Surveying contractors and site engineers need an electric quadcopter that carries a small mapping camera over fields, quarries and building sites, and records each picture's position to survey accuracy. One person takes it to the site by car, puts it together by hand and flies it, also in dust and light rain. It lands on rough grass with the camera hanging underneath. The pilot must see from the ground which way it points.

Batteries are changed on site without tools. So is a damaged rotor with whatever carries it, and it must not be possible to fit one in the wrong place.

A small maker of machined instruments will build it and sell it through survey dealers. It sells in the upper middle of the market: cost counts, but after reliability. The maker can't work carbon-fibre laminate, and its sales pay for small moulds only.

| Need | Target or limit |
|---|---|
| Yearly volume | 100 |
| Mass without camera | 5 kg |
| Camera | 0.6 kg; mount takes 15 N downward |
| Camera cradle (given) | four M3 screws on a 36 mm square |
| Camera supply (given) | 12 V, 3 A, with trigger |
| Free height under the mount | at least 160 mm |
| Rotor-speed vibration reaching the camera | at most a third |
| Hover with camera | 0.6 h, drawing 610 W |
| Battery, to suit dealers' chargers | 21.6 V lithium-ion |
| Push to connect the battery | 60 N |
| Lift at full power | 32 N per rotor |
| Circle swept by the rotors | within 1.5 m |
| Largest piece when packed | fits 600 x 450 x 400 mm |
| Landing | 3 g, shared by the landing gear |
| Protection of the electronics | IP53 |

**Design reasoning**

**Lift, energy and the size of the rotors**

The energy comes first. Hovering at 610 W for 0.6 h takes 366 Wh. Twenty-four 21700 cells, six in series and four in parallel, give 21.6 V x 20 Ah = 432 Wh, so a flight uses 85% of the pack. The pack weighs 1.78 kg and the four motors about 0.71 kg, which is half the mass limit before there is any structure. Without carbon laminate I expect to end above 5 kg, so I size the hover for 6.3 kg with the camera, or 15.5 N per rotor.

A 500 mm propeller sweeps 0.196 m2. The ideal power is sqrt(15.5^3 / (2 x 1.2 x 0.196)) = 89 W. With 70% rotor efficiency and 83% for motor and controller, four rotors take about 610 W. A 400 mm propeller needs a quarter more, 765 W, and lasts only 0.48 h. A 600 mm propeller with the same gap to its neighbour sweeps a 1.53 m circle, which is too wide. So it is 500 mm, on a 790 mm motor diagonal. Neighbouring tips pass 59 mm apart, and a tip clears the body's corner by about 19 mm. The swept circle is 1.29 m.

Each propeller sits directly on a flat outrunner of 320 rpm/V, which gives 60 / (2 pi x 320) = 0.030 N m/A. Hover needs about 0.36 N m at 3,330 rpm; the motor gives 0.45 N m continuously at 15 A. Full power needs 0.75 N m at 4,800 rpm for 32 N, and the controller's limit of 25 A allows just that. Two 696 bearings carry each rotor.

**Arms that come off but don't shake**

Folding arms would also fit the case, but changing a broken one would mean opening a hinge and its wiring. I choose arms that plug in. A spigot enters a stub, two keys clock it, connectors mate inside, and a knurled M30 x 1 nut draws it home by hand. The second key stands at 55, 90, 125 or 160 degrees from the first, so no arm enters another's root.

Strength is easy. At the root block's face the moment is 32 N x 321 mm = 10.3 N m, and the stub's 24/21 mm shank sees about 19 MPa. Even tripled at the clocking screw's hole, that is well under 7075's fatigue strength of about 160 MPa. Stiffness decides. In loaded hover the rotors turn at about 56 Hz, and an arm that resonates there would shake every picture. The stub keeps a 26/21 mm barrel. The tube is 7075, 22 x 1 mm in the spigot and the pod and 25 x 2.5 mm between them, from 193 to 314 mm off the centre. Summing the sections gives about 83 N/mm at the motor; with 0.365 kg there, that is 76 Hz. A 22 mm tube would give 61 Hz with a 1 mm wall throughout, and 68 Hz with 2 mm where it bends most, both too close once the centre frame's own give is added. The collar nut slides over 25 mm, so the root needn't grow with the tube.

The arms meet in a sandwich of two 2 mm 6061 plates, 30 mm apart, with a slit root block at each corner. I considered letting the body shell carry the arms. Nylon is some forty times less stiff than aluminium, so the shell only keeps out weather. The avionics carrier bolts across the upper plate's service window and braces it.

**Camera, legs and sky**

The camera plate hangs on four silicone balls of 3 N/mm. The camera's 5.9 N lowers it 0.5 mm, and 15 N lowers it 1.25 mm, inside the 3 mm allowed by the stop pins. With 0.64 kg on 12 N/mm it floats at about 22 Hz, so at 56 Hz it should pass on about a fifth of the movement. The plate is 6061, so that clinch nuts hold in it. The damper plate and rails above are lightly loaded and can be phenolic laminate.

Two legs splay at 22 degrees to skids. A 3 g landing puts 94 N on each. At the leg socket's shoulder that is 94 N x 118 mm = 11 N m. If the shoulder's preload were lost, the 8.2 mm thread relief alone would see about 200 MPa, which 7075 stands, as it yields at about 500 MPa. The 18 x 1 mm leg tube sees about 41 MPa at the socket's mouth.

The satellite antenna and compass sit on a mast, clear of the battery's currents. The mast's foot bolts to both plates and only passes the deck through a grommet.

**What a hundred a year asks of the shapes**

Shells, door, tray and tees are sintered PA12: no moulds, and bosses, ribs and ducts come free. Two large sintered pieces shrink unevenly, so the lower shell and cover have 3.8 mm holes for M3. The metal plates are laser-cut flat, and the laminate ones routed. Root blocks and pods are milled 6061, stubs are turned 7075, and spigots and nuts are turned 6061. The mould money goes to two small parts used four to a craft: the polycarbonate light lens, one mould for both colours, and the foam skid sleeve. Front pods have red lights, rear pods green.

**Current, data and battery**

Full power draws about 85 A, or 100 A from a spent pack, so the battery has a 120 A anti-spark plug and 10 AWG leads to a heavy-copper distribution board. A 16 AWG pair runs through each arm to a controller in the pod. In the tube the leads are coiled, which gives the slack to pull out a coupling and change a pod whole. The coil is 17.4 mm across in a 20 mm bore. A regulator board has separate fused branches for radio, autopilot and camera.

The pack slides in from the tail. Its socket floats 0.8 mm each way against 0.5 mm of play in the tray, and 12 mm washers take the 60 N push. A latch holds the pack, and a door with a captive thumb screw backs it up.

**Building and mending it**

Blocks and standoffs go between the plates and the leg brackets under the lower one, and the main shell drops over the frame. The stubs enter from outside through the shell's sockets, because their sealing rings are larger than the holes, and are then clamped. Tray, boards and avionics follow, then mast, lower shell, camera mount, legs and arms. Later the boards come out through the hatch. The motor's leads are soldered to its controller, so a bad motor means a new pod: quick for the user, but bench work for the maker.

**Check against the brief**

- Mass without camera: missed. My piece-by-piece estimate is about 5.8 kg against 5 kg. Aluminium in place of laminate is the price of this workshop. The excess is over a fifth of all but pack and motors, so I ask the buyer: may it stay?
- Hover for 0.6 h at 610 W: the power is missed, the time is to be tested. At 6.3 kg the rotors alone take about 610 W; the electronics and the camera's supply come on top. With 15 W and 36 W for these, and 15 W to lift the 25 mm tubes' extra 0.1 kg, it is about 675 W, so 0.6 h takes 94% of the pack. Larger propellers need longer arms; I ask the buyer whether 675 W will do.
- 21.6 V battery: met.
- Lift of 32 N per rotor: to be tested. It would be about twice the loaded weight. The 25 A limit leaves nothing over, so if the lift falls short, the limit must rise, within the 30 A of the arm's plugs.
- Swept circle: met, 1.29 m.
- Packing: met. With the arms off, the body stands 517 mm high, 398 mm across the skids and 334 mm long over the door's screw. An arm with its propeller turned along it is about 525 mm long.
- Camera's 0.6 kg and 15 N: met, 1.25 mm of sag.
- Cradle holes: met, 36 mm square.
- Camera supply: to be tested hot.
- Height under the mount: met, 183 mm below the stop screws' heads.
- Vibration: to be tested.
- Battery push: to be tested. It is 30 N on each of two inserts in nylon.
- Landing at 3 g: to be tested. The metal has margin; the nylon tee needs drops.
- IP53: to be tested. Cover, door, arm roots and leg necks have gaskets or O-rings, the seam between the shells is only a lapped lip, the cooling air passes filter cloth, and the boards are varnished. The pods' lenses stay open under the neck, to breathe; if dust or spray harms a controller there, that gap needs filter cloth too.
- Field changes: met. Arm nuts, antenna couplings and the battery door all work by hand, and the keys prevent a wrong fit. A pod or a propeller can also be changed alone, with hex keys and, for the pod's clamp nuts, a 5.5 mm spanner. Were they all alike, a wrong-handed one would fit and upset the craft. So the pod couplings have four keyings, and the screws stand 12 mm apart in anticlockwise propellers and 14 mm in clockwise ones, with motor bells to order.
- Position to survey accuracy: to be tested, with the two-band receiver and the camera's trigger lead.
- Heading seen from the ground: to be tested in bright sun. Red lights in front and green behind show it.
- Volume of 100 a year: not shown. The processes suit it, but I haven't added up the machine hours. Price: not costed. Both sums are due before release.

The weak spot is resonance. With a 22 mm tube, even one 2 mm thick where it bends most, I estimate the whole frame's lowest mode at only about 10% over the loaded hover speed. The 25 mm tube takes a sixth off the give at the motor and adds 0.1 kg to the four arms, which together widen the gap to about 19%. I buy balanced propellers and will tap-test the first frame. If that finds the gap much narrower, the tube must grow again, and stub, nut and shell socket with it. Full power, at 80 Hz, still runs through the arm modes in bursts, and no tube can clear it: about a fifth of the give is in the tube, so even a rigid one would leave the lowest mode near 76 Hz. A craft shaken out of control falls on the site. The autopilot must therefore also filter the rotors' speed out of its gyroscope signals, which isn't in the model yet, and the craft must be run tied down through all speeds before free flight.

The model that follows still misses the mass and the hover power asked for. I won't release it without the buyer's answers on both, the filter, the tied-down run and the sums of machine hours and cost.

design.py (build123d, millimetres) builds the pieces and their assembly, and ends with product, the parts list, where each made piece names the folder of its shop programs. Its other words: bodies: what moves as one, the first standing still; joins: how the copies of a body hold; joints: a tree, each at 0 in the pose drawn; stops: copies that meet at the end of a range; springs: their two ends; cables: drawn only; order: each copy with the way it comes from, and how far; show: about six seconds of the product at work; limbs: a latch, tab or flap that bends as part of its piece; yearly: how many are made in a year; spec: the ratings, loads, sizes and flows of such a product; drives: what moves each axis; tools: tool points with their payload; balances: it walks, flies, swims or balances. Part 1 of 4:

FILE: design.py
"""Survey quadcopter, 790 mm between diagonal motors. The nose points to -y."""

import functools
import math

from build123d import *


# Heights on the body count from the arm plane; places on an arm count from the craft's centre.

# Layout
MOTOR_R = 395
ARM_ANGLES = (225, 315, 45, 135)  # front right, front left, rear left, rear right, as the craft flies
PROP_ANGLES = (-55, 41, -43, 50)
SPIN = (1, -1, 1, -1)  # 1 is anticlockwise from above

# Screws and inserts. Screws in tapped metal, the stop pins and the leg sockets go in with medium thread locker,
# but for the lens screws: locker would craze the polycarbonate, so they have a dry nylon patch.
M3, M3_TAP, M3_CLEAR, M3_SINK = 3, 2.5, 3.4, 6.8
HEAD_ROOM, BOSS_D, WELL_D = 6.5, 9, 10
INSERT_D, INSERT_L = 4, 6
LEAD_IN, CLAMP_FIT, BEND = 0.5, 0.15, 3.15  # CLAMP_FIT takes a drawn tube that is 0.1 over size; a lead bends round BEND times its diameter

# Shell: half outlines in plan, from the front and from the side
WALL = 1.8
SIDE_X, NOSE_Y, DECK_Z, KEEL_Z, SEAM_Z = 70, 155, 58, -92, -23
NOSE_CORNER, SIDE_CORNER = (38.5, 147), (SIDE_X, 110)  # the tail repeats the nose
SHELL_SECTION = ((40, 68), (SIDE_X + 3, 46), (SIDE_X + 3, -35.5), (47, -57), (42, KEEL_Z))
CHIN_TOP, CHIN_FOOT, KEEL_END = (NOSE_Y + 4, -22), (111, -58), (108, KEEL_Z)
CREASE_R, EDGE_R, BROW = 7, 3, (5, 4)
SOCKET_D, SOCKET_END, SOCKET_BLEND = 34, 134.5, 12
BLISTER = ((60, -2), (77, -15), (77, -35.5), (60, -42))  # fairing over each leg bracket
BLISTER_W = 25
RECESS_W, RECESS_L, RECESS_DEPTH, RECESS_FROM = 55, 23, 4.5, 11.5
INTAKE, OUTLET_AT, OUTLET_PITCH = (44, 3), 20, 6
INTAKE_FILTER, OUTLET_FILTER = (52, 9, 0.5), (52, 20, 0.5)
LIP_PLAY, LIP_T, LIP_H = 0.25, 1.3, 3
SHELL_SCREWS = [(sx * 62, sy * 97) for sy in (-1, 1) for sx in (-1, 1)]
SHELL_BOSS_H, WELL_FLOOR = 10, 3
SHELL_CLEAR = 3.8  # the screw holes of lower shell and cover take up the sintered pieces' uneven shrinkage
LUG_T, LUG_W = 3, 12
KEEL_OPENING = (75, 200)
JACK_Y, JACK_Z = 38, -30.5  # a bulkhead jack for each rear arm's antenna lead

# Top cover and its gasket
COVER_NOSE, COVER_HALF = 150.5, ((36.5, -143), (54, -122), (54, 96))
COVER_H, COVER_LEAN, COVER_CROWN_R = 14.5, 8.5, 330
HATCH_INSET, GASKET_INSET, GASKET_W, GASKET_T, GROOVE_DEPTH = 7, 2, 3, 3, 2
COVER_SCREWS, SEAL_D = [(sx * 44, y) for y in (-112, -18, 76) for sx in (-1, 1)], 15  # the gasket rings each screw
BUTTON_AT, BUTTON_D, BUTTON_L = (32, 114), 12, 19  # arming button

# Battery, tray and door
PACK_W, PACK_H, PACK_FRONT, PACK_BACK, PACK_Z = 73, 61, -90, 102, -86  # 24 cells of 21700
PACK_NOSE, PACK_CHEEK, PACK_SLEEVE = (10, 5), 1.2, 1.25  # the chamfers that lead it in
CELL_D = 21.5
TRAY_T, TRAY_PLAY, HANGER_W = 2, 0.5, 18
TRAY_END, TRAY_MOUTH, TRAY_FLARE, RAMP_W = 90, 104.5, (4.5, 1.2), 12
LATCH_W, LATCH_T, LATCH_ROOT, LATCH_TIP, LATCH_BRIDGE = 24, 2.5, 62, 114, (12, 4)
HOOK_DEPTH, HOOK_RAMP, HOOK_PLAY = 3, 7, 0.3
TRAY_SCREWS = [(sx * 44, sy * 80) for sy in (-1, 1) for sx in (-1, 1)]
PACK_PLUG, PACK_SOCKET, PACK_PLUG_Z, PACK_FUNNEL = (19, 8, 11), (24, 13, 18), -37, 1.5  # XT120 with two data pins
PACK_PLUG_SCREWS, PACK_PIN_D, PACK_PIN_X, DATA_PIN_D, DATA_PIN_Y, PACK_PIN_COLLAR = 38, 4.5, 5.5, 1.2, 2, (6, 13, 16)
SOCKET_FLOAT, EAR_T, BUSH_D, BUSH_LIP, EYELET_D, EYELET_LIP = 0.8, 2, 8, (12, 1), 4, (7, 0.5)  # the socket floats on two rubber bushes
SOCKET_WASHER = (12, 4.3, 1)  # backs each bush's outer lip, and takes the 60 N of plugging in to the screw
# The door lies on the flat, sloping face of a porch in the tail. Places on that face count up it from the keel, and out of it.
PORCH_W, PORCH_L, PORCH_Y, PORCH_LEAN, PORCH_FACE_T, PORCH_DEPTH, EAVE = 86, 97, 110, 30, 3, 25, 8
DOORWAY_W, SILL_Z, DOOR_PLAY, DOOR_SWING = 76, -87, 0.3, 25  # swung out so far, its hook lifts off the sill
DOOR_T, DOOR_GAP, DOOR_RIM, DOOR_RIM_DEPTH, DOOR_HOOK = 2, 2, (6.2, 76.5), 6, (44, 1)
DOOR_GASKET = (84, 1.5, 84)  # its width, and where it starts and ends; of the cover gasket's foam, squeezed by a third
DOOR_PAD, PAD_SQUEEZE, PULL_LOOP, PULL_LOOP_Z = (24, 14, 5), 1, (40, 20, 3), -45  # the pad presses with about 13 N
DOOR_SCREW_AT, DOOR_BOSS_D, DOOR_BOSS_H = 90.5, 11, 13.5
DOOR_SCREW_L, DOOR_THREAD_L, DOOR_WAIST, DOOR_INSERT, WAVE_WASHER = 20, 6.5, 3, (4, 6), (9, 4.3, 0.5)

# Belly block
BELLY_H, BELLY_TOP, BELLY_FOOT, BELLY_SHIFT = 10, (84, 215), (80, 196), 4
BELLY_SCREWS = [(sx * 31, sy * 30) for sy in (-1, 1) for sx in (-1, 1)]
DRAINS, DRAIN_D = ((0, -88), (0, 96)), 1.5
BELLY_Z, TRAY_FOOT_Z = KEEL_Z - BELLY_H, KEEL_Z - 2
RANGER, RANGER_Y = (22, 13, 8), -72  # laser range finder
PAYLOAD_LEAD_Y, GROMMET_HOLE, GROMMET_BORE, GROMMET_LIP = -18, 12, 5, 1.5  # the hole passes the payload leads' plugs; a split grommet shuts it

# Centre frame
FRAME_T, CARRIER_T, PLATE_T, FRAME_GAP = 2, 1.5, 2, 30
PLATE_HALF, PLATE_NOSE, PLATE_TAIL = ((52, -88), (52, -70), (66, -46), (66, 46), (52, 70), (52, 88)), (34, -112), (18, 136)
PLATE_Z = FRAME_GAP / 2 + FRAME_T
BLOCK_FROM, BLOCK_L, BLOCK_W, BLOCK_SLIT = 48, 26, 38, 1.5
BLOCK_HOLES = [(x, y) for y in (-15.5, 15.5) for x in (5, 21)]  # the last two cross the slit
BLOCK_TAP, BLOCK_WAIST, BLOCK_WAIST_R = 8, 27.5, 4
LEAD_SLOT, LEAD_SLOT_X, NOSE_SLOT_Y = (10, 32), 36, -54
PLATE_NOTCH, TAIL_WINDOW, TAIL_WINDOW_Y = (56, 30), (44, 30), 75
SERVICE_WINDOW = (68, 68)  # the distribution board comes out through it
CARRIER_W, CARRIER_Y, CARRIER_Z = 64, (-54, 100), PLATE_Z + CARRIER_T

# Boards and avionics
BOARD_T, SPACER_H, BOARD_HOLE = 1.6, 5, 3.2
PDB_SIZE, PDB_CORNER = 66, 6
PDB_HOLES = [(sx * 15.25, sy * 15.25) for sy in (-1, 1) for sx in (-1, 1)]  # 30.5 mm stack pattern
PDB_PAD_R, PDB_INLET = 32, (7, -26)
XT30, XT30_PITCH, XT30_HOLE, XT30_NOSE, XT30_PLUG_H = (10.2, 5.2, 4), 5, 1.8, (8.2, 3.6, 5), 13
TERMINAL, TERMINAL_PITCH, TERMINAL_HOLES, M5, M5_CLEAR = (10, 10, 6), 4.435, (1.85, 5.3), 5, 5.3  # Wuerth 74655095
TERMINAL_PINS = [(i * TERMINAL_PITCH, j * TERMINAL_PITCH) for i in (-1, 0, 1) for j in (-1, 0, 1) if i or j]
RING_LUG, RING_LUG_BARREL = (10, 1.2), (7, 9, 19)  # ring lug for 10 AWG
PDB_AUX, PDB_SENSE = (-27, 0), (0, 27)
REGULATOR, REGULATOR_Y = (62, 44), -86
GAP_PAD, GAP_PAD_X = (26, 24, 5.5), 2  # under both converters: it leads their heat into the upper plate
REGULATOR_PLUGS = {"in": (-26, 0), "radio": (-12, 17), "pilot": (12, 17), "payload": (-12, -17)}
REGULATOR_HOLES = [(sx * 26.5, sy * 17.5) for sy in (-1, 1) for sx in (-1, 1)]
PILOT, PILOT_PAD = (44, 84, 13), (36, 70, 4)
RADIO, RADIO_AT = (30, 44, 14), (-16, 78)
RECEIVER, RECEIVER_AT = (28, 44, 14), (16, 78)
CASE_HOLES = ((-9, -16), (9, 16))
PLUG, PLUG_DEPTH, PLUG_GRIP = (8, 4, 7), 4.5, 0.08  # JST GH
LOOP_Z = 56  # the data leads arch this high, with 30 mm of slack
COAX_PLUG_D, COMPASS_PLUG_D, ROUND_PLUG_H, ROUND_GRIP = 4.5, 5.5, 5, 0.015  # MMCX, and a keyed round plug: each passes down the mast beside the other's lead

# Arm: tube, plug-in root and collar nut
# The stub's full barrel and the tube's thick middle keep the arms' bending modes over the rotors' speed in hover.
TUBE_D, TUBE_WALL = 22, 1
TUBE_MID_D, TUBE_MID = 25, (193, 314)  # the tube is thicker between spigot and pod; the collar nut slides over it
STUB_D, STUB_BARREL_D, STUB_BORE, STUB_FIT, STUB_PLAY = 24, 26, 21, 0.04, 0.5
STUB_LEDGE = (18, 2)  # the socket's seat
STUB_RING_D, STUB_RING_AT, STUB_RING_L, STUB_END = 32, 136.5, 3.5, 158
NUT_THREAD, NUT_PITCH, NUT_THREAD_END = 30, 1, 151  # M30 x 1, greased
NUT_RELIEF, NUT_MOUTH = (28.4, 2), 30.8  # an O-ring 28 x 1.5 between them brakes the nut and seals its thread
STUB_GASKET_T = 3
NOSE_D, NOSE_L, NOSE_BORE, NOSE_LEDGE, NOSE_WAY, NOSE_FIT = 22, 30, 15, (13, 2), 19, 0.06
TIP_D, TIP_L, TIP_CONE = 21, 12.5, 1.5  # the nose's tip carries the O-ring clear over the key slots, and up a cone into its bore
FLANGE_D, FLANGE_L, SLEEVE_D, SLEEVE_L, GLUE_GAP = 28.5, 3, 26, 31, 0.1
RING_AT, RING_W, RING_ROOT = 5, 2, 18.5  # groove for an O-ring 18 x 1.5
# The keys meet their slots 14.5 from home and guide from 10.5; the nut bites at 8.8 and the contacts meet at 5.8.
KEY_D, KEY_HOLE, KEY_AT, KEY_SLOT, KEY_TOP, KEY_L = 3, 2.97, 145, 3.1, 13.8, (8, 6)
KEY_SLOT_END, KEY_MOUTH, KEY_FLARE, KEY_GROOVE, SOCKET_PIN_AT, SOCKET_PIN_TOP = 143.2, 6, 60, 3.05, 120, 12.8
CODE_ANGLES = (55, 90, 125, 160)  # each arm's second key stands at its own angle from the first, so that it enters no other root
TUBE_SCREW_AT, TUBE_SCREW_HOLE = 186, 3.2  # two screws pin the bonded tube in shear, and are set in its epoxy
TUBE_END_PLAY = 1  # the tube stands on the spigot's seat only: this room before the pod's floor takes up the scatter of its length
NUT_D, NUT_GRIP_D, NUT_L, NUT_FROM = 34, 35.5, 30, 140.2
ARM_SOCKET_L, ARM_PLUG_L, ARM_PINS = 12, 19, ((-1.5, -3.5), (-1.5, 3.5), (4, -1.5), (4, 1.5))  # two for power, two for the signal
POD_COUPLING, POD_COUPLING_AT, COUPLING_FOAM = (12, 26), 290, (20.5, 11.5, 8)  # passes the spigot's ledge and the pod's lead hole
COIL_R, COIL_TURNS = 7.2, 3.5  # the leads' slack, which lets the coupling come out of the tube
TUBE_FROM, NOSE_FROM = STUB_END + FLANGE_L, STUB_END - NOSE_L

# Pod, about the motor's axis; the arm comes from -x
POD_D, POD_H, POD_WALL, POD_ROOF = 70, 10, 3, 3
POD_FLAT, NECK_END, NECK_HALF = -31, -24, 13.5
POD_POCKET, POD_POCKET_R = 1.8, 3.5  # the roof is pocketed beside the strip that carries motor and controller
CLAMP_D, CLAMP_END, CLAMP_FLOOR, CLAMP_SLIT, CLAMP_SLIT_END = 26, -79, -34, 2, -48
CLAMP_LUG_W, CLAMP_LUG_Z, CLAMP_LUG_END, CLAMP_BLEND = 12, -20.5, -58, 6
CLAMP_SCREWS, CLAMP_SCREW_Z = (-73.5, -64), -17.2
POD_SCREW_X = -41  # pins the pod on the tube with the motor's axis upright
LEAD_HOLE, SHAFT_RELIEF, PHASE_SLOT, PHASE_SLOT_X = 13, (12, 1.5), (10, 16), 22
PHASE_D, PHASE_PITCH, PHASE_Z, PHASE_LAND = 3, 5, 3.3, (7, 3.6, 0.2)  # 16 AWG, soldered to three lands that face the pod's open side
MOTOR_HOLES = [(12.5 * math.cos(math.radians(a)), 12.5 * math.sin(math.radians(a))) for a in (45, 135, 225, 315)]  # 4 x M3 on 25
PILLARS, PILLAR_D, PILLAR_Z, PILLAR_TAP, PILLAR_DRILL = ((0, -21), (0, 21)), 7, -3, 8, 10
LENS_SCREWS, LENS_SCREW_Z, LENS_SCREW_R = (0, 110, 250), 3, 34.8  # their heads seat on flats of the pod
LENS_DEPTH, LENS_WALL, LENS_LIP, LENS_LIP_H, LENS_PLAY, LENS_DRAIN = 17.3, 2, 1.4, 6.7, 0.15, 0.9
LENS_KNEE, LENS_GASKET_T, LENS_GAP, LENS_LAND, LENS_BLEND = (24, -14.3), 2, 1.4, 1.5, 0.6
LIGHT_INLET = (19, -9)
LIGHT_D, ESC, ESC_X, ESC_PAD_T, ESC_FOAM = 50, (30, 22, 6), -4, 1, (28, 20, 4)
TUBE_L = MOTOR_R + CLAMP_FLOOR - TUBE_END_PLAY - TUBE_FROM

# Motor: 6007 outrunner with 24 slots and 28 magnets
BELL_D, BELL_FROM, BELL_TO, BELL_WALL, MOTOR_H = 67, 4, 19, 1.2, 23
STATOR_D, STATOR_FROM, STATOR_H, SLOTS, POLES = 60, 8, 7, 24, 28
BEARING_BORE, BEARING_D, BEARING_W, BEARING_AT = 6, 15, 5, (1, 11)  # 696
BEARING_TUBE_D, AIR_GAP = 18, 0.3
MAGNET_FROM, MAGNET_TO = 6.5, 15.5
FLUX_RING_T, FLUX_RING_SKIRT, FLUX_RING_TO = 1.8, 0.6, 17  # the steel behind the magnets, and its thin skirts
SHAFT_GRIP = 0.02  # the shaft is pressed into the bell's hub

# Propeller: radius, chord, blade angle, thickness, rise
PROP_R, PROP_HUB_D, PROP_HUB_H, PROP_PILOT = 250, 26, 5, 4
PROP_HOLES = {1: ((-6, 0), (6, 0)), -1: ((-7, 0), (7, 0))}  # 2 x M3 round a 4 mm pilot; each spin has its own spacing, so that no propeller fits a wrong motor
BLADE = ((10, 15, 0, 3.6, 0), (40, 33, 11, 3.7, -0.9), (70, 44, 15, 3.5, -2.7), (100, 47, 13, 3.2, -2.6), (130, 45.5, 10, 2.8, -1.6),
         (160, 42, 8.5, 2.4, -0.6), (190, 37.5, 7, 2, 0.3), (220, 32, 6, 1.6, 1.2), (PROP_R, 24, 5, 1.1, 2))
CAP_D, CAP_T = 20, 2

# Legs: places count down the leg from the lower plate
LEG_X, LEG_ANGLE, LEG_L, LEG_D, LEG_WALL = 61.5, 22, 332, 18, 1
BRACKET_X, BRACKET_HALF, BRACKET_T, BRACKET_NOSE_W, BRACKET_HEEL, BRACKET_TIP, BRACKET_FACE = (44, 66), 20, 7, 19, 55, 74.5, 16
BRACKET_HOLES = [(x, sy * 15.5) for sy in (-1, 1) for x in (48.5, 61.5)]
LEG_THREAD, LEG_PITCH, LEG_THREAD_L = 10, 1, 14  # M10 x 1
LEG_FLATS, LEG_FLATS_Z = 14, (16, 25)  # for a 14 mm spanner
LEG_NOTCH, TEE_KEY = (4, 4), 3.5  # keys the skid against turning
LEG_NECK_D, LEG_NECK_L, LEG_SOCKET_D, LEG_SOCKET_L, LEG_SOCKET_FLOOR = 16, 26, 23, 50, 31
LEG_NECK_BORE, LEG_NECK_FLOOR = 10, 8  # the neck is hollow below the O-ring's groove
LEG_LIP_D, LEG_LIP_L, LEG_SLIT, LEG_SLIT_L = 20.5, 14, 1, 18
LEG_RING_AT, LEG_RING_W, LEG_RING_ROOT = 2.5, 2.7, 13.3  # groove for an O-ring 13 x 2
LEG_SLEEVE_D, LEG_SLEEVE_BORE, LEG_SLEEVE = 20, 16.5, (1, 9)  # of the lower shell, in which that ring seals
COLLAR_D, COLLAR_L, COLLAR_LUG_W, COLLAR_LUG_END, COLLAR_SCREW_Y, COLLAR_SLIT = 25, 13.5, 11, 20, 16, 1.5
TEE_D, TEE_H, TEE_BAR_D, TEE_BAR_L, TEE_FLOOR, TEE_SLIT = 23, 30, 22, 56, 10, 1.5
TEE_SCREWS, TEE_LUG_W = ((-14.5, 18), (14.5, 18)), 11
SKID_D, SKID_WALL, SKID_L, SKID_SLEEVE_D, SKID_SLEEVE_L, SKID_CAP, SKID_VENT = 16, 0.8, 276, 26, 113, 5, 7
LEG_TUBE_L = LEG_L - BRACKET_FACE - LEG_SOCKET_FLOOR - TEE_FLOOR
ARM_Z = PLATE_Z + LEG_L * math.cos(math.radians(LEG_ANGLE)) + SKID_SLEEVE_D / 2

# Mast and antennas
# The mast's foot is a column on the tails of both centre plates, which keeps the head's first mode over 100 Hz; the deck only seals round it.
MAST_Y, MAST_D, MAST_BORE, MAST_L = 118, 10, 8, 88.5
MAST_END_PLAY = 0.5  # the mast stands on the foot's seat only: this room in the dish takes the saw's 0.3
MAST_SEAT, MAST_SCREW_L = (2, 3), 4  # countersunk seats for the screws' cone points fix the compass's heading
MAST_GROMMET, MAST_GROMMET_LIP = (20, 15.4), 2  # its hole in the deck, and its bore before it is stretched over the column
FOOT_D, FOOT_T, HUB_D, FOOT_H, FOOT_SEAT, FOOT_SET_Z, FOOT_BORE = 34, 4, 16, 80, 20, 72, 8.5  # mast and set screw are sealed in it with epoxy
PLATE_GROMMET, FOOT_RECESS = (10, 7.5), (14, 2)  # lines the plate's hole for the mast's leads; its lip lies in the foot
FOOT_HOLES = [(13.5 * math.cos(math.radians(a)), 13.5 * math.sin(math.radians(a))) for a in (0, 90, 180, 270)]
DISH_RING, DISH_SET_ANGLES = (12, 1.15), (0, 90)  # seat for an O-ring 9 x 1.5, which shuts the mast under the antenna
DISH_D, DISH_H, DISH_HUB_H, DISH_RIM, DISH_SEAT, DISH_SET_Z = 76, 11, 5, 1.5, 9, 2.8
DISH_HOLES = [(26 * math.cos(math.radians(a)), 26 * math.sin(math.radians(a))) for a in (45, 135, 225, 315)]
DISH_WINDOW, DISH_SPOKE, DISH_SCREW_Z = (14, 32), 10, 8.3
GNSS_D, GNSS_H = 78, 11
HOLDER_AT, HOLDER_RING_D, HOLDER_RING_L, HOLDER_SCREW_Y, HOLDER_LUG_H = 200, 30, 12, 18.5, 10
DUCT_X, DUCT_W, DUCT_Z, DUCT_WALL = (-30, 21.5), 14, (-30, -19.5), 1.6
SMA_X, SMA_Z, SMA_SEAT, SMA_D, SMA_HOLE, ANTENNA_TILT = 13.5, -31, 2.5, 6.35, 6.5, 6  # SMA, 1/4-36
ANTENNA_L, ANTENNA_D = 133, (13, 10)
SMA_FLATS, SMA_NUT_T, COUPLING, COAX_IN_DUCT = 8, 2, (9, 15), -25.5  # a hand plug parts the antenna lead when a rear arm comes off

# Payload mount
RAIL_X, RAIL_L = (26, 58), 104
POSTS = [(sx * 47, sy * 44) for sy in (-1, 1) for sx in (-1, 1)]
POST_D, POST_L, POST_TAP = 6, 30, 8
DAMPER_PLATE, PAYLOAD_PLATE = (116, 104), (106, 100)
DAMPERS = [(sx * 37, sy * 27) for sy in (-1, 1) for sx in (-1, 1)]
PAYLOAD_WINDOW = (24, 32, 6)  # between the dampers of each side
DAMPER_D, DAMPER_H, DAMPER_NECK, DAMPER_LIP = 17, 11, 8, (12, 2.5)
FLOAT, STOP_D, STOP_NECK, STOP_HOLE, STOP_STUD = 3, 10, 5, 7, 8
STOP_TOMMY, STOP_TOMMY_Z, STOP_WASHER = 2.5, -3.5, (9, 0.8)  # a cross hole to tighten it by
STOP_SHOULDER, STOP_L, STOP_RELIEF, STOP_TAP, STOP_DRILL = DAMPER_H - FLOAT, DAMPER_H + PLATE_T + FLOAT, (2.3, 1.5), 7, 9.5
PAYLOAD_SOCKET, PAYLOAD_SOCKET_Y, PAYLOAD_SOCKET_SCREWS = (14, 12, 6), -44, 24
CAMERA_PITCH, PRESS_NUT_HOLE, PRESS_NUT = 36, 4.2, ((6.3, 1.5), (4.2, 0.9))  # the camera's cradle is screwed on from below, into 4 clinch nuts M3
CAMERA_NUTS = [(sx * CAMERA_PITCH / 2, sy * CAMERA_PITCH / 2) for sy in (-1, 1) for sx in (-1, 1)]
RAIL_Z = BELLY_Z - PLATE_T
DAMPER_PLATE_Z = RAIL_Z - POST_L - PLATE_T
PAYLOAD_Z = DAMPER_PLATE_Z - DAMPER_H - PLATE_T

UP = (Align.CENTER, Align.CENTER, Align.MIN)
DOWN = (Align.CENTER, Align.CENTER, Align.MAX)
FLIP = Rot(180, 0, 0)
ALONG_X = Rot(0, 90, 0)
LEG_AXIS = Pos(LEG_X, 0, -PLATE_Z) * Rot(0, 180 - LEG_ANGLE, 0)  # z runs down the right leg
PORCH = Pos(0, PORCH_Y, KEEL_Z) * Rot(0, 0, 180) * Rot(90 + PORCH_LEAN, 0, 0)  # y runs up the door's seat, z out of it
SMA_SEAT_AT = Pos(SMA_X, 0, SMA_Z) * Rot(0, -ANTENNA_TILT, 0)
JACK_SEATS = [Pos(way * SIDE_X, JACK_Y, JACK_Z) * Rot(0, way * 90, 0) for way in (1, -1)]  # z points out of the shell


# ---------------------------------------------------------------- features that many pieces share

def turn_xy(x, y, angle):
    a = math.radians(angle)
    return x * math.cos(a) - y * math.sin(a), x * math.sin(a) + y * math.cos(a)


def on_blocks(holes):
    """Where these holes of a root block lie on the plates, for all four arms."""
    return [turn_xy(BLOCK_FROM + x, y, a) for a in ARM_ANGLES for x, y in holes]


def moved(points, x, y):
    return [(px + x, py + y) for px, py in points]


LUG_SCREWS = [p for p in on_blocks(BLOCK_HOLES[1::2]) if abs(p[0]) < abs(p[1])]
BRACKET_SCREWS = [(sx * x, y) for sx in (1, -1) for x, y in BRACKET_HOLES]
CARRIER_SCREWS = [p for p in on_blocks(BLOCK_HOLES[0::2]) if abs(p[0]) < abs(p[1])]
CLOCK_HOLE = (BLOCK_L / 2, 0)
CASE_SCREWS = moved(CASE_HOLES, *RADIO_AT) + moved(CASE_HOLES, *RECEIVER_AT)
REGULATOR_SCREWS = moved(REGULATOR_HOLES, 0, REGULATOR_Y)
SOCKET_SCREWS = [(sx * PAYLOAD_SOCKET_SCREWS / 2, PAYLOAD_SOCKET_Y) for sx in (-1, 1)]
TERMINALS = [(sx * PDB_INLET[0], PDB_INLET[1]) for sx in (-1, 1)]
FOOT_SCREWS = moved(FOOT_HOLES, 0, MAST_Y)  # three go into standoffs; the one over the battery's latch has a nut
MAST_FROM, DISH_FROM = FOOT_H - FOOT_SEAT, MAST_L + MAST_END_PLAY - DISH_SEAT
MAST_SEATS = [(FOOT_SET_Z - MAST_FROM, 0)] + [(DISH_FROM + DISH_SET_Z, a) for a in DISH_SET_ANGLES]
EYELET_L = 2 * BUSH_LIP[1] + EAR_T + SOCKET_WASHER[2]
DOOR_FACE, LATCH_Z = PACK_BACK + DOOR_PAD[2] - PAD_SQUEEZE, PACK_Z + PACK_H + TRAY_PLAY


def bosses(points, d, z0, z1, mode=Mode.ADD):
    """Upright round bosses from z0 to z1."""
    with Locations(*[(x, y, min(z0, z1)) for x, y in points]):
        Cylinder(d / 2, abs(z1 - z0), align=UP, mode=mode)


def holes(points, d, z0, z1):
    bosses(points, d, z0, z1, Mode.SUBTRACT)


def slab(xs, ys, zs, mode=Mode.ADD):
    """A block between two values of each of x, y and z."""
    with Locations((sum(xs) / 2, sum(ys) / 2, sum(zs) / 2)):
        Box(*(abs(b - a) for a, b in (xs, ys, zs)), mode=mode)


def both(half):
    return -half, half


def section(points, plane=Plane.XZ):
    """A closed outline of straight lines: for a revolve, (radius, z)."""
    with BuildSketch(plane) as sketch:
        with BuildLine():
            Polyline(*points, close=True)
        make_face()
    return sketch.sketch


def outline(half, radius, inset=0, plane=Plane.XY, bows=(None, None)):
    """A symmetric outline from its right half, with rounded corners; bows bulge its two ends."""
    left = [(-x, y) for x, y in half]
    with BuildSketch(plane) as sketch:
        with BuildLine():
            Polyline(*half)
            Polyline(*left)
            for bow, k in zip(bows, (0, -1)):
                if bow is None:
                    Line(half[k], left[k])
                else:
                    ThreePointArc(half[k], (0, bow), left[k])
        make_face()
        if inset:
            offset(amount=-inset, kind=Kind.INTERSECTION)
        fillet(sketch.vertices(), radius)
    return sketch.sketch


def plate(size, radius, z=0, at=(0, 0)):
    with BuildSketch(Plane.XY.offset(z)) as sketch:
        with Locations(at):
            RectangleRounded(*size, radius)
    return sketch.sketch


def tube(d, wall, length):
    with BuildPart() as part:
        with BuildSketch():
            Circle(d / 2)
            Circle(d / 2 - wall, mode=Mode.SUBTRACT)
        extrude(amount=length)
    return part.part


# ---------------------------------------------------------------- shell

def body_plan(inset, z):
    half = [(x, -y) for x, y in (NOSE_CORNER, SIDE_CORNER)] + [SIDE_CORNER, NOSE_CORNER]
    return outline(half, max(CREASE_R - inset, 2), inset, Plane.XY.offset(z), both(NOSE_Y))


def cover_plan(inset, z, radius=4):
    return outline(COVER_HALF, radius, inset, Plane.XY.offset(z), (-COVER_NOSE, None))


def gasket_plan(play, z):
    """A band round the hatch, with a ring round each screw."""
    with BuildSketch(Plane.XY.offset(z)) as sketch:
        add(cover_plan(GASKET_INSET - play, 0, 4 + GASKET_W))
        add(cover_plan(GASKET_INSET + GASKET_W + play, 0), mode=Mode.SUBTRACT)
        with Locations(*COVER_SCREWS):
            Circle(SEAL_D / 2 + play)
            Circle(SEAL_D / 2 - GASKET_W - play, mode=Mode.SUBTRACT)
    return sketch.sketch


def chin_plane():
    """The sloping face under the nose: y runs back and down it, z into the body."""
    (y0, z0), (y1, z1) = CHIN_TOP, CHIN_FOOT
    return Plane((0, -y0, z0), x_dir=(1, 0, 0), z_dir=(0, z0 - z1, y0 - y1))


def on_porch(width, start, end, out, radius=0):
    """A rectangle that lies this far out of the door's seat, from start to end up it."""
    with BuildSketch(Plane(PORCH * Pos(0, (start + end) / 2, out))) as sketch:
        Rectangle(width, end - start)
        if radius:
            fillet(sketch.vertices(), radius)
    return sketch.sketch


RECESS = chin_plane().location * Pos(0, RECESS_FROM + RECESS_L / 2)
INTAKE_AT = RECESS * Pos(0, -RECESS_L / 4)


@functools.cache
def hull(inset):
    """The faceted body with its keel, or the room that lies inset inside it."""
    side = [(CHIN_TOP[0], DECK_Z + 10), CHIN_TOP, CHIN_FOOT, (KEEL_END[0], KEEL_Z - 5)]
    front = [*SHELL_SECTION[:-1], (SHELL_SECTION[-1][0] - 0.7, KEEL_Z - 5)]
    with BuildPart() as part:
        extrude(body_plan(inset, KEEL_Z + inset), amount=DECK_Z - KEEL_Z - 2 * inset, dir=(0, 0, 1))
        top = part.faces().sort_by(Axis.Z)[-1]
        chamfer(top.edges(), BROW[1], BROW[0], reference=top)
        extrude(outline(front, EDGE_R, inset, Plane.XZ), amount=2 * NOSE_Y, both=True, mode=Mode.INTERSECT)
        extrude(outline(side, EDGE_R, inset, Plane.YZ), amount=2 * SIDE_X, both=True, mode=Mode.INTERSECT)
    return part.part


def blister(inset):
    """The fairings over both leg brackets."""
    with BuildPart() as part:
        extrude(outline(BLISTER, EDGE_R, inset, Plane.XZ), amount=BLISTER_W / 2 - inset, both=True)
        if not inset:
            fillet(part.faces().filter_by(Axis.Y).edges(), WALL)
        slab(both(BLISTER[0][0] + 2 - inset), both(BLISTER_W), both(-KEEL_Z), Mode.SUBTRACT)
    return part.part


def porch(inset):
    """The wedge under the tail that gives the door a flat seat, or the room inside it."""
    face, top = -PORCH_FACE_T if inset else 0, PORCH_L + WALL - inset
    with BuildPart() as part:
        extrude(on_porch(PORCH_W - 2 * inset, -PORCH_DEPTH, top, face), amount=inset - PORCH_DEPTH - face)
        slab(both(PORCH_W), (TRAY_END + inset, 2 * NOSE_Y), (KEEL_Z + inset, DECK_Z), Mode.INTERSECT)
    return part.part


@functools.cache
def skin():
    """The whole hollow body, from which the main shell and the lower shell are cut."""
    arms = [Rot(0, 0, a) * ALONG_X for a in ARM_ANGLES]
    with BuildPart() as part:
        add(hull(0))
        with Locations(*arms):
            Cylinder(SOCKET_D / 2, SOCKET_END, align=UP)
        fillet([e for e in part.edges().filter_by(GeomType.ELLIPSE) if abs(abs(e.center().X) - SIDE_X) < 0.01 and abs(e.center().Z) < SOCKET_D / 2], SOCKET_BLEND)
        add(blister(0))
        add(porch(0))
        add(hull(WALL), mode=Mode.SUBTRACT)
        add(blister(WALL), mode=Mode.SUBTRACT)
        add(porch(WALL), mode=Mode.SUBTRACT)
        # The seat is a flat wall right across the porch, with an eave over it
        extrude(on_porch(PORCH_W, WALL, PORCH_L, 0), amount=-PORCH_FACE_T)
        extrude(on_porch(PORCH_W, 0, PORCH_L, 0), amount=EAVE, mode=Mode.SUBTRACT)
        extrude(on_porch(PORCH_W, PORCH_L, PORCH_L + WALL, 0), amount=EAVE)
        with Locations(*arms):
            Cylinder(SOCKET_D / 2 - WALL, SOCKET_END - 2 * WALL, align=UP, mode=Mode.SUBTRACT)
            Cylinder(STUB_BARREL_D / 2 + STUB_PLAY, SOCKET_END + 1, align=UP, mode=Mode.SUBTRACT)
    return part.part


def make_main_shell():
    ledge, boss_z = DECK_Z - 2 * WALL, DECK_Z - INSERT_L - 2
    with BuildPart() as part:
        add(skin())
        slab(both(MOTOR_R), both(MOTOR_R), (SEAM_Z, 2 * KEEL_Z), Mode.SUBTRACT)
        # Hatch with its gasket groove and the ears for the cover
        extrude(cover_plan(1, ledge), amount=WALL + 1, dir=(0, 0, 1))
        extrude(cover_plan(HATCH_INSET, ledge - 1), amount=10, dir=(0, 0, 1), mode=Mode.SUBTRACT)
        bosses(COVER_SCREWS, SEAL_D + 3.5, ledge, DECK_Z)
        bosses(COVER_SCREWS, BOSS_D, boss_z, DECK_Z)
        holes(COVER_SCREWS, INSERT_D, boss_z + 1, DECK_Z)
        extrude(gasket_plan(LIP_PLAY, DECK_Z), amount=GROOVE_DEPTH, dir=(0, 0, -1), mode=Mode.SUBTRACT)
        holes([(0, MAST_Y)], MAST_GROMMET[0], boss_z, DECK_Z)
        holes([BUTTON_AT], BUTTON_D + 0.2, boss_z, DECK_Z)
        # Ribbed lugs that bolt to the root blocks
        for x, y in LUG_SCREWS:
            wall = math.copysign(SIDE_X - 1, x)
            slab((x, wall), (y - LUG_W / 2, y + LUG_W / 2), (PLATE_Z, PLATE_Z + LUG_T))
            for rib in both(LUG_W / 2 - WALL / 2):
                rib_outline = section([(x, PLATE_Z + 1), (wall, PLATE_Z + 1), (wall, PLATE_Z + 24), (x, PLATE_Z + LUG_T)], Plane.XZ.offset(-y - rib))
                extrude(rib_outline, amount=WALL / 2, both=True)
        bosses(LUG_SCREWS, LUG_W - 2, PLATE_Z, PLATE_Z + LUG_T)
        holes(LUG_SCREWS, M3_CLEAR, PLATE_Z, PLATE_Z + LUG_T)
        # Bosses for the lower shell and the battery door
        for x, y in SHELL_SCREWS:
            slab((x, math.copysign(SIDE_X - 1, x)), (y - 3, y + 3), (SEAM_Z, SEAM_Z + SHELL_BOSS_H))
        bosses(SHELL_SCREWS, BOSS_D, SEAM_Z, SEAM_Z + SHELL_BOSS_H)
        holes(SHELL_SCREWS, INSERT_D, SEAM_Z, SEAM_Z + INSERT_L + 1)
        with Locations(PORCH * Pos(0, DOOR_SCREW_AT)):
            Cylinder(DOOR_BOSS_D / 2, DOOR_INSERT[1] + 3, align=DOWN)
            Cylinder(DOOR_INSERT[0] / 2 + 0.5, DOOR_INSERT[1] + 1, align=DOWN, mode=Mode.SUBTRACT)
    return part.part


def seam_plan(inset, z):
    """The body's outline at the seam, with the porch's cheeks as far as the door's seat."""
    lean = math.radians(PORCH_LEAN)
    seat = PORCH_Y + (SEAM_Z - KEEL_Z) * math.tan(lean) - PORCH_FACE_T / math.cos(lean) - LIP_PLAY
    with BuildSketch(Plane.XY.offset(z)) as sketch:
        add(body_plan(inset, 0))
        Rectangle(PORCH_W - 2 * inset, seat, align=(Align.CENTER, Align.MIN))
    return sketch.sketch


def make_lower_shell():
    legs = [Rot(0, 0, a) * LEG_AXIS * Pos(0, 0, BRACKET_FACE + LEG_SLEEVE[0]) for a in (0, 180)]
    sleeve_l, bore = LEG_SLEEVE[1] - LEG_SLEEVE[0], LEG_SLEEVE_BORE / 2
    with BuildPart() as leg_way:  # its mouth leads the O-ring in
        revolve(section([(0, -2), (bore, -2), (bore, sleeve_l - 2), (bore + LEAD_IN, sleeve_l), (bore + LEAD_IN, LEG_NECK_L), (0, LEG_NECK_L)]), Axis.Z)
    with BuildPart() as lip:
        extrude(seam_plan(WALL / 2, SEAM_Z - 2), amount=2, dir=(0, 0, 1))
        extrude(seam_plan(WALL + LIP_PLAY, SEAM_Z), amount=LIP_H, dir=(0, 0, 1))
        extrude(seam_plan(WALL + LIP_PLAY + LIP_T, SEAM_Z - 3), amount=10, dir=(0, 0, 1), mode=Mode.SUBTRACT)
        slab(both(PORCH_W / 2 - WALL - LIP_PLAY - LIP_T), (TRAY_END, 2 * NOSE_Y), (SEAM_Z - 3, 0), Mode.SUBTRACT)
        slab(both(2 * SIDE_X), both(BLISTER_W / 2 - WALL), (SEAM_Z - 3, 0), Mode.SUBTRACT)
        for x, y in SHELL_SCREWS:
            slab((x, 2 * x), (y - WELL_D / 2 - 1, y + WELL_D / 2 + 1), (SEAM_Z, 0), Mode.SUBTRACT)
    with BuildPart() as backing:
        bosses(SHELL_SCREWS, WELL_D, KEEL_Z, SEAM_Z)
        with BuildSketch(Plane(RECESS)):
            RectangleRounded(RECESS_W + 2 * WALL, RECESS_L + 2 * WALL, 4 + WALL)
        extrude(amount=RECESS_DEPTH + WALL)
        add(hull(WALL / 2), mode=Mode.INTERSECT)
    with BuildPart() as part:
        add(skin())
        add(backing.part)
        slab(both(MOTOR_R), both(MOTOR_R), (SEAM_Z, 2 * DECK_Z), Mode.SUBTRACT)
        add(lip.part)
        # Nose recess with the cooling intake along its top
        with BuildSketch(Plane(RECESS)):
            RectangleRounded(RECESS_W, RECESS_L, 4)
        extrude(amount=RECESS_DEPTH, both=True, mode=Mode.SUBTRACT)
        with BuildSketch(Plane(INTAKE_AT)):
            SlotOverall(*INTAKE)
        extrude(amount=RECESS_DEPTH + 2 * WALL, mode=Mode.SUBTRACT)
        # Screw wells, the openings for battery and belly block, and the holes for legs and antenna jacks
        holes(SHELL_SCREWS, HEAD_ROOM, KEEL_Z, SEAM_Z - WELL_FLOOR)
        holes(SHELL_SCREWS, SHELL_CLEAR, KEEL_Z, SEAM_Z)
        slab(both(DOORWAY_W / 2), (TRAY_END, 2 * NOSE_Y), (SILL_Z, 0), Mode.SUBTRACT)
        extrude(plate(KEEL_OPENING, 4, KEEL_Z), amount=2 * WALL, both=True, mode=Mode.SUBTRACT)
        with Locations(*legs):
            Cylinder(LEG_SLEEVE_D / 2, sleeve_l, align=UP)
            add(leg_way.part, mode=Mode.SUBTRACT)
        with Locations(*JACK_SEATS):
            Cylinder(SMA_HOLE / 2, 4 * WALL, mode=Mode.SUBTRACT)
    return part.part


def make_battery_door():
    """Hooked behind the sill and swung shut, it laps the doorway by 5 mm on a foam gasket."""
    middle, rim_w, (low, high) = PACK_Z + PACK_H / 2, DOORWAY_W - 2 * DOOR_PLAY, DOOR_RIM
    with BuildPart() as anvil:  # carries the pad that presses the pack home
        slab(both(DOOR_PAD[0] / 2 + 1), (DOOR_FACE, NOSE_Y), (middle - DOOR_PAD[1] / 2 - 1, middle + DOOR_PAD[1] / 2 + 1))
        slab(both(DOOR_PAD[0] / 2 + 1 - WALL), (DOOR_FACE + WALL, NOSE_Y), (middle - DOOR_PAD[1] / 2 + 1, 0), Mode.SUBTRACT)
        split(bisect_by=Plane(PORCH).offset(DOOR_GAP), keep=Keep.BOTTOM)
    with BuildPart() as part:
        extrude(on_porch(PORCH_W, 0, PORCH_L - LEAD_IN, DOOR_GAP, 3), amount=DOOR_T)
        # The rim that stiffens it and enters the doorway, with the hook on its foot
        extrude(on_porch(rim_w, low, high, DOOR_GAP, 2), amount=-DOOR_GAP - DOOR_RIM_DEPTH)
        extrude(on_porch(rim_w - 2 * WALL, low + WALL, high - WALL, DOOR_GAP), amount=-DOOR_GAP - DOOR_RIM_DEPTH, mode=Mode.SUBTRACT)
        extrude(on_porch(*DOOR_HOOK, low, -DOOR_RIM_DEPTH), amount=DOOR_RIM_DEPTH - PORCH_FACE_T - 0.2)
        add(anvil.part)
        # The boss that stops on the seat; its insert keeps the waisted screw captive
        with Locations(PORCH * Pos(0, DOOR_SCREW_AT, DOOR_BOSS_H)):
            Cylinder(DOOR_BOSS_D / 2, DOOR_BOSS_H, align=DOWN)
            Cylinder(DOOR_INSERT[0] / 2 + 0.25, DOOR_BOSS_H, align=DOWN, mode=Mode.SUBTRACT)
            Cylinder(DOOR_INSERT[0] / 2 + 0.5, DOOR_INSERT[1] + 1, align=DOWN, mode=Mode.SUBTRACT)
        # Cooling outlets
        with BuildSketch(Plane(PORCH * Pos(0, OUTLET_AT, DOOR_GAP))):
            with GridLocations(0, OUTLET_PITCH, 1, 3):
                SlotOverall(INTAKE[0], INTAKE[1] - 1)
        extrude(amount=DOOR_T, mode=Mode.SUBTRACT)
    return part.part


def make_door_gasket():
    width, start, end = DOOR_GASKET
    with BuildPart() as part:
        with BuildSketch():
            with Locations((0, (start + end) / 2)):
                RectangleRounded(width, end - start, 1 + GASKET_W)
                RectangleRounded(width - 2 * GASKET_W, end - start - 2 * GASKET_W, 1, mode=Mode.SUBTRACT)
        extrude(amount=GASKET_T)
    return part.part


def make_intake_filter():
    """Water-repellent filter cloth, which keeps dust and spray out of the cooling air."""
    return make_pad(INTAKE_FILTER)


def make_outlet_filter():
    return make_pad(OUTLET_FILTER)


def cover_body(inset):
    lean = COVER_LEAN / COVER_H
    with BuildPart() as part:
        loft([cover_plan(inset * 1.15 + lean * z, z) for z in (inset, COVER_H + 1)], ruled=True)
        with Locations((0, 0, COVER_H - COVER_CROWN_R)):
            Cylinder(COVER_CROWN_R - inset, 4 * NOSE_Y, rotation=(90, 0, 0), mode=Mode.INTERSECT)
    return part.part


def cover_notches(width, z):
    """A notch from each screw out through the cover's flank."""
    with BuildSketch(Plane.XY.offset(z)) as sketch:
        with Locations(*[(x + math.copysign(COVER_LEAN, x), y) for x, y in COVER_SCREWS]):
            SlotCenterToCenter(2 * COVER_LEAN, width)
    return sketch.sketch


def make_top_cover():
    with BuildPart() as room:
        add(cover_body(WALL))
        extrude(cover_plan(HATCH_INSET, -1), amount=WALL + 2, dir=(0, 0, 1))
        extrude(cover_notches(HEAD_ROOM + 1 + 2 * WALL, -1), amount=COVER_H + 1, mode=Mode.SUBTRACT)
        holes(COVER_SCREWS, SEAL_D + 1, -1, WELL_FLOOR)
    with BuildPart() as part:
        add(cover_body(0))
        add(room.part, mode=Mode.SUBTRACT)
        extrude(cover_notches(HEAD_ROOM + 1, WELL_FLOOR), amount=COVER_H, mode=Mode.SUBTRACT)
        holes(COVER_SCREWS, SHELL_CLEAR, 0, WELL_FLOOR)
    return part.part


def make_cover_gasket():
    with BuildPart() as part:
        extrude(gasket_plan(0, 0), amount=GASKET_T, dir=(0, 0, 1))
    return part.part

def make_belly_block():
    room = [size - 2 * (LIP_PLAY + LIP_T) for size in KEEL_OPENING]
    with BuildPart() as part:
        loft([plate(BELLY_FOOT, 3, 0, (0, BELLY_SHIFT)), plate(BELLY_TOP, 3, BELLY_H)], ruled=True)
        extrude(plate([size - 2 * LIP_PLAY for size in KEEL_OPENING], 4, BELLY_H), amount=WALL - 0.3)
        extrude(plate(room, 2.5, BELLY_H - 1), amount=4, mode=Mode.SUBTRACT)
        loft([plate((BELLY_FOOT[0] - 2 * WALL, BELLY_FOOT[1] - 2), 2, WALL, (0, BELLY_SHIFT)),
              plate((BELLY_TOP[0] - 2 * WALL - 1, BELLY_TOP[1] - 9), 2, BELLY_H - WALL, (0, 1))], ruled=True, mode=Mode.SUBTRACT)
        extrude(plate(room, 2.5, BELLY_H - WALL - 1), amount=4, mode=Mode.SUBTRACT)
        # Pillars under the tray, the range finder's nest, the payload lead's hole and the drains
        bosses(BELLY_SCREWS, BOSS_D - 1, 1, TRAY_FOOT_Z - BELLY_Z)
        holes(BELLY_SCREWS, M3_CLEAR, 0, BELLY_H)
        slab(both(RANGER[0] / 2 + WALL), (RANGER_Y - RANGER[1] / 2 - WALL, RANGER_Y + RANGER[1] / 2 + WALL), (1, WALL + 2))
        slab(both(RANGER[0] / 2 + LIP_PLAY), (RANGER_Y - RANGER[1] / 2 - LIP_PLAY, RANGER_Y + RANGER[1] / 2 + LIP_PLAY), (WALL, BELLY_H), Mode.SUBTRACT)
        extrude(plate((RANGER[0] - 5, RANGER[1] - 5), 3, 0, (0, RANGER_Y)), amount=WALL, mode=Mode.SUBTRACT)
        holes([(0, PAYLOAD_LEAD_Y)], GROMMET_HOLE, 0, WALL)
        holes(DRAINS, DRAIN_D, 0, WALL)
    return part.part


# ---------------------------------------------------------------- centre frame

def make_lower_plate():
    """Whole between the root blocks, where it holds the arms against each other in shear."""
    with BuildPart() as part:
        with BuildSketch():
            add(outline((*PLATE_HALF, PLATE_TAIL), 6))
            with Locations((0, PLATE_HALF[0][1])):
                RectangleRounded(PLATE_NOTCH[0], 2 * PLATE_NOTCH[1], 10, mode=Mode.SUBTRACT)
            with Locations((0, TAIL_WINDOW_Y)):
                RectangleRounded(*TAIL_WINDOW, 10, mode=Mode.SUBTRACT)
        extrude(amount=FRAME_T)
        holes(on_blocks([*BLOCK_HOLES, CLOCK_HOLE]) + BRACKET_SCREWS + TRAY_SCREWS + FOOT_SCREWS[:3] + PDB_HOLES, M3_CLEAR, 0, FRAME_T)
    return part.part


def make_upper_plate():
    with BuildPart() as part:
        with BuildSketch():
            add(outline((PLATE_NOSE, *PLATE_HALF, PLATE_TAIL), 6))
            with GridLocations(2 * LEAD_SLOT_X, 0, 2, 1):
                SlotOverall(*LEAD_SLOT[::-1], rotation=90, mode=Mode.SUBTRACT)
            with Locations((0, NOSE_SLOT_Y)):
                SlotOverall(*LEAD_SLOT[::-1], mode=Mode.SUBTRACT)
            RectangleRounded(*SERVICE_WINDOW, 9.5, mode=Mode.SUBTRACT)
        extrude(amount=FRAME_T)
        holes(on_blocks(BLOCK_HOLES) + BRACKET_SCREWS + TRAY_SCREWS + FOOT_SCREWS + REGULATOR_SCREWS, M3_CLEAR, 0, FRAME_T)
        holes(CASE_SCREWS, HEAD_ROOM + 0.5, 0, FRAME_T)
        holes([(0, MAST_Y)], PLATE_GROMMET[0], 0, FRAME_T)
    return part.part


def make_avionics_carrier():
    """Shuts the service window and braces it in shear, and lifts out through the hatch with autopilot, radio and receiver on it.

    It lies on heat paste, as the radio does on it, and leads the radio's 5 W into the plates. With the regulator's 3 W they go through
    the root blocks to the arms, in the rotors' wash: about 30 K of rise.
    """
    front, back = CARRIER_Y
    with BuildPart() as part:
        with BuildSketch():
            add(plate((CARRIER_W, back - front), 4, 0, (0, (front + back) / 2)))
            with Locations((0, front)):
                RectangleRounded(LEAD_SLOT[1], 2 * LEAD_SLOT[0], 4, mode=Mode.SUBTRACT)
        extrude(amount=CARRIER_T)
        holes(CARRIER_SCREWS + CASE_SCREWS, M3_CLEAR, 0, CARRIER_T)
    return part.part


def make_root_block():
    """A slit clamp for the arm's stub, along x."""
    top = FRAME_GAP / 2
    with BuildPart() as part:
        slab((0, BLOCK_L), both(BLOCK_W / 2), both(top))
        with Locations(ALONG_X):
            Cylinder(STUB_D / 2, BLOCK_L, align=UP, mode=Mode.SUBTRACT)
        chamfer(part.edges().filter_by(GeomType.CIRCLE).sort_by(Axis.X)[-1], LEAD_IN)
        slab((0, BLOCK_L), (0, BLOCK_W), both(BLOCK_SLIT / 2), Mode.SUBTRACT)
        for way in (1, -1):
            holes(BLOCK_HOLES[:2], M3, way * top, way * (top - BLOCK_TAP))
        holes(BLOCK_HOLES[:2], M3_TAP, -top, top)
        holes(BLOCK_HOLES[2:], M3, 0, top)
        holes(BLOCK_HOLES[2:], M3_CLEAR, -top, 0)
        holes([CLOCK_HOLE], M3, -top, 0)
        with BuildSketch():  # waisted between the screws, for lightness
            with GridLocations(0, BLOCK_W + 2 * BLOCK_WAIST_R, 1, 2), Locations((BLOCK_L / 2, 0)):
                SlotOverall(BLOCK_W - BLOCK_WAIST + 2 * BLOCK_WAIST_R, 2 * BLOCK_WAIST_R, rotation=90)
        extrude(amount=top, both=True, mode=Mode.SUBTRACT)
    return part.part


def make_battery_tray():
    inner, sill = PACK_W / 2 + TRAY_PLAY, KEEL_Z + WALL + LIP_PLAY
    outer, floor, top = inner + TRAY_T, PACK_Z - TRAY_T, LATCH_Z
    hanger_x, hook = TRAY_SCREWS[-1][0], PACK_BACK + HOOK_PLAY
    with BuildPart() as part:
        slab(both(outer), (PACK_FRONT - 3, TRAY_MOUTH), (floor, top))
        slab(both(inner), (PACK_FRONT, TRAY_MOUTH), (PACK_Z, top), Mode.SUBTRACT)
        # The mouth: two ramps up from the shell's sill, between flared walls
        slab(both(inner), (TRAY_END, TRAY_MOUTH), (floor, top), Mode.SUBTRACT)
        ramp = [(TRAY_END, PACK_Z), (TRAY_MOUTH, sill + 0.8), (TRAY_MOUTH, sill), (TRAY_END + 4, sill), (TRAY_END, floor)]
        for x in both(outer - RAMP_W / 2):
            extrude(section(ramp, Plane.YZ.offset(x)), amount=RAMP_W / 2, both=True)
        flare = [(inner, TRAY_MOUTH - TRAY_FLARE[0]), (inner + TRAY_FLARE[1], TRAY_MOUTH)]
        extrude(section(flare + [(-x, y) for x, y in flare[::-1]], Plane.XY.offset(floor)), amount=top - floor, dir=(0, 0, 1), mode=Mode.SUBTRACT)
        # The latch: a tongue on a bridge, whose hook drops behind the pack at home. A finger lifts its tab with 5 N.
        slab(both(outer), (LATCH_ROOT - LATCH_BRIDGE[0], LATCH_ROOT), (top, top + LATCH_BRIDGE[1]))
        slab(both(LATCH_W / 2), (LATCH_ROOT, LATCH_TIP), (top, top + LATCH_T))
        extrude(section([(hook, top), (hook, top - HOOK_DEPTH), (hook + 1, top - HOOK_DEPTH), (hook + 1 + HOOK_RAMP, top)], Plane.YZ), amount=LATCH_W / 2, both=True)
        # Lattice sides and an open floor
        with BuildSketch(Plane.YZ):
            with Locations((-4, (PACK_Z + top) / 2)), GridLocations(42, 0, 3, 1):
                RectangleRounded(35, 44, 12)
        extrude(amount=2 * outer, both=True, mode=Mode.SUBTRACT)
        with BuildSketch(Plane.XY.offset(floor)):
            with GridLocations(0, 52, 1, 3):
                RectangleRounded(44, 42, 8)
        extrude(amount=TRAY_T, mode=Mode.SUBTRACT)
        # Hangers, whose inner lips keep the pack down
        for x, y in TRAY_SCREWS:
            way = math.copysign(1, x)
            slab((way * (inner - 3), way * outer), (y - HANGER_W / 2, y + HANGER_W / 2), (top, -PLATE_Z))
            slab((way * inner, way * (hanger_x + 5)), (y - HANGER_W / 2, y + HANGER_W / 2), (-PLATE_Z - LUG_T, -PLATE_Z))
            for rib in both(HANGER_W / 2 - TRAY_T / 2):
                corners = [(way * inner, -PLATE_Z - 1), (way * (hanger_x + 5), -PLATE_Z - 1), (way * (hanger_x + 5), -PLATE_Z - LUG_T), (way * inner, -PLATE_Z - 55)]
                extrude(section(corners, Plane.XZ.offset(-y - rib)), amount=TRAY_T / 2, both=True)
        holes(TRAY_SCREWS, M3_CLEAR, -PLATE_Z - LUG_T, -PLATE_Z)
        bosses(BELLY_SCREWS, BOSS_D - 1, TRAY_FOOT_Z, floor + 1)
        holes(BELLY_SCREWS, INSERT_D, TRAY_FOOT_Z, TRAY_FOOT_Z + INSERT_L + 0.8)
        # Window and bosses for the floating socket
        with Locations(Pos(0, PACK_FRONT, PACK_PLUG_Z) * Rot(90, 0, 0)):
            Box(PACK_SOCKET[0] + 2 * SOCKET_FLOAT, PACK_SOCKET[1] + 2 * SOCKET_FLOAT, 10, mode=Mode.SUBTRACT)
            with GridLocations(PACK_PLUG_SCREWS, 0, 2, 1):
                Cylinder(BUSH_LIP[0] / 2, INSERT_L + 2, align=UP)
                with Locations((0, 0, 1)):
                    Cylinder(INSERT_D / 2, INSERT_L + 1, align=UP, mode=Mode.SUBTRACT)
    return part.part


def make_pad(size):
    with BuildPart() as part:
        extrude(plate(size[:2], 3), amount=size[2])
    return part.part


def make_autopilot_pad():
    return make_pad(PILOT_PAD)


def make_door_pad():
    return make_pad(DOOR_PAD)


def make_controller_pad():
    """The light board presses the speed controller onto its thermal pad through this."""
    return make_pad(ESC_FOAM)


def make_distribution_board():
    with BuildPart() as part:
        with BuildSketch() as board:
            Rectangle(PDB_SIZE, PDB_SIZE)
            chamfer(board.vertices(), PDB_CORNER)
        extrude(amount=BOARD_T)
        holes(PDB_HOLES, BOARD_HOLE, 0, BOARD_T)
        holes([pin for at in TERMINALS for pin in moved(TERMINAL_PINS, *at)], TERMINAL_HOLES[0], 0, BOARD_T)
        holes(TERMINALS, TERMINAL_HOLES[1], 0, BOARD_T)
        holes([turn_xy(PDB_PAD_R, across, a) for a in ARM_ANGLES for across in both(XT30_PITCH / 2)], XT30_HOLE, 0, BOARD_T)
    return part.part


def make_regulator_board():
    with BuildPart() as part:
        extrude(plate(REGULATOR, 3), amount=BOARD_T)
        holes(REGULATOR_HOLES, BOARD_HOLE, 0, BOARD_T)
    return part.part


def make_light_board():
    with BuildPart() as part:
        Cylinder(LIGHT_D / 2, BOARD_T, align=UP)
        slab((-LIGHT_D, NECK_END + 2), both(LIGHT_D), (0, BOARD_T), Mode.SUBTRACT)
        holes(PILLARS, BOARD_HOLE, 0, BOARD_T)
    return part.part


def make_red_light_board():
    return make_light_board()


def make_green_light_board():
    return make_light_board()


# ---------------------------------------------------------------- arms

def stub_profile():
    """Radius and z of the root stub, from its inner end: the outside, and then the bore."""
    r, barrel, ring, end, c = (STUB_D - STUB_FIT) / 2, STUB_BARREL_D / 2, STUB_RING_AT - BLOCK_FROM, STUB_END - BLOCK_FROM, LEAD_IN
    neck, thread, pilot, seat = ring + STUB_RING_L, NUT_THREAD / 2, NUT_THREAD_END - BLOCK_FROM, end - NOSE_L - ARM_SOCKET_L
    root, relief, cone = NUT_RELIEF[0] / 2, neck + NUT_RELIEF[1], end - NOSE_L + TIP_L - 1
    bore, ledge, back = STUB_BORE / 2, STUB_LEDGE[0] / 2, seat - STUB_LEDGE[1]
    outside = [(r - c, 0), (r, c), (r, BLOCK_L), (barrel - 0.2, BLOCK_L), (barrel, BLOCK_L + 0.2), (barrel, ring), (STUB_RING_D / 2, ring), (STUB_RING_D / 2, neck),
               (root, neck), (root, relief), (thread, relief), (thread, pilot - thread + root), (root, pilot), (root, end - c), (root - c, end)]
    inside = [(NOSE_D / 2 + c, end), (NOSE_D / 2, end - 3 * c), (NOSE_D / 2, cone + TIP_CONE), (TIP_D / 2, cone), (TIP_D / 2, seat), (ledge, seat),
              (ledge, back), (bore, back - bore + ledge), (bore, 2 * c), (bore + c, 0)]
    return outside, inside


def radial(z, angle=0):
    """A place on the axis of a stub or spigot, with z pointing out of it at this angle from the top."""
    return Rot(0, 0, angle) * Pos(0, 0, z) * Rot(0, -90, 0)


def coded_stub(code):
    """Its x points down in the craft. One slot is on top, the other at the code's angle from it."""
    end, floor, half = STUB_END - BLOCK_FROM, KEY_SLOT_END - BLOCK_FROM, KEY_SLOT / 2
    throat = end - (KEY_MOUTH / 2 - half) / math.tan(math.radians(KEY_FLARE / 2))
    slot = [(KEY_MOUTH / 2, end), (half, throat), (half, floor)]
    with BuildPart() as part:
        revolve(section(sum(stub_profile(), [])), Axis.Z)
        with Locations(radial(CLOCK_HOLE[0], 180)):  # takes the clocking screw's tip
            Cylinder(KEY_SLOT / 2, STUB_D, align=UP, mode=Mode.SUBTRACT)
        with Locations(radial(SOCKET_PIN_AT - BLOCK_FROM)):  # for the pin that clocks the socket
            Cylinder(KEY_HOLE / 2, STUB_D, align=UP, mode=Mode.SUBTRACT)
        for angle in (0, code):  # flared key slots
            plane = Plane.YZ.rotated((0, 0, angle))
            extrude(section(slot + [(-y, z) for y, z in slot[::-1]], plane), amount=STUB_D, dir=-plane.z_dir, mode=Mode.SUBTRACT)
    return part.part


def make_root_stub():
    return coded_stub(CODE_ANGLES[0])


def make_second_root_stub():
    return coded_stub(CODE_ANGLES[1])


def make_third_root_stub():
    return coded_stub(CODE_ANGLES[2])


def make_fourth_root_stub():
    return coded_stub(CODE_ANGLES[3])


def make_stub_gasket():
    return tube(SOCKET_D, (SOCKET_D - STUB_BARREL_D) / 2, STUB_GASKET_T)
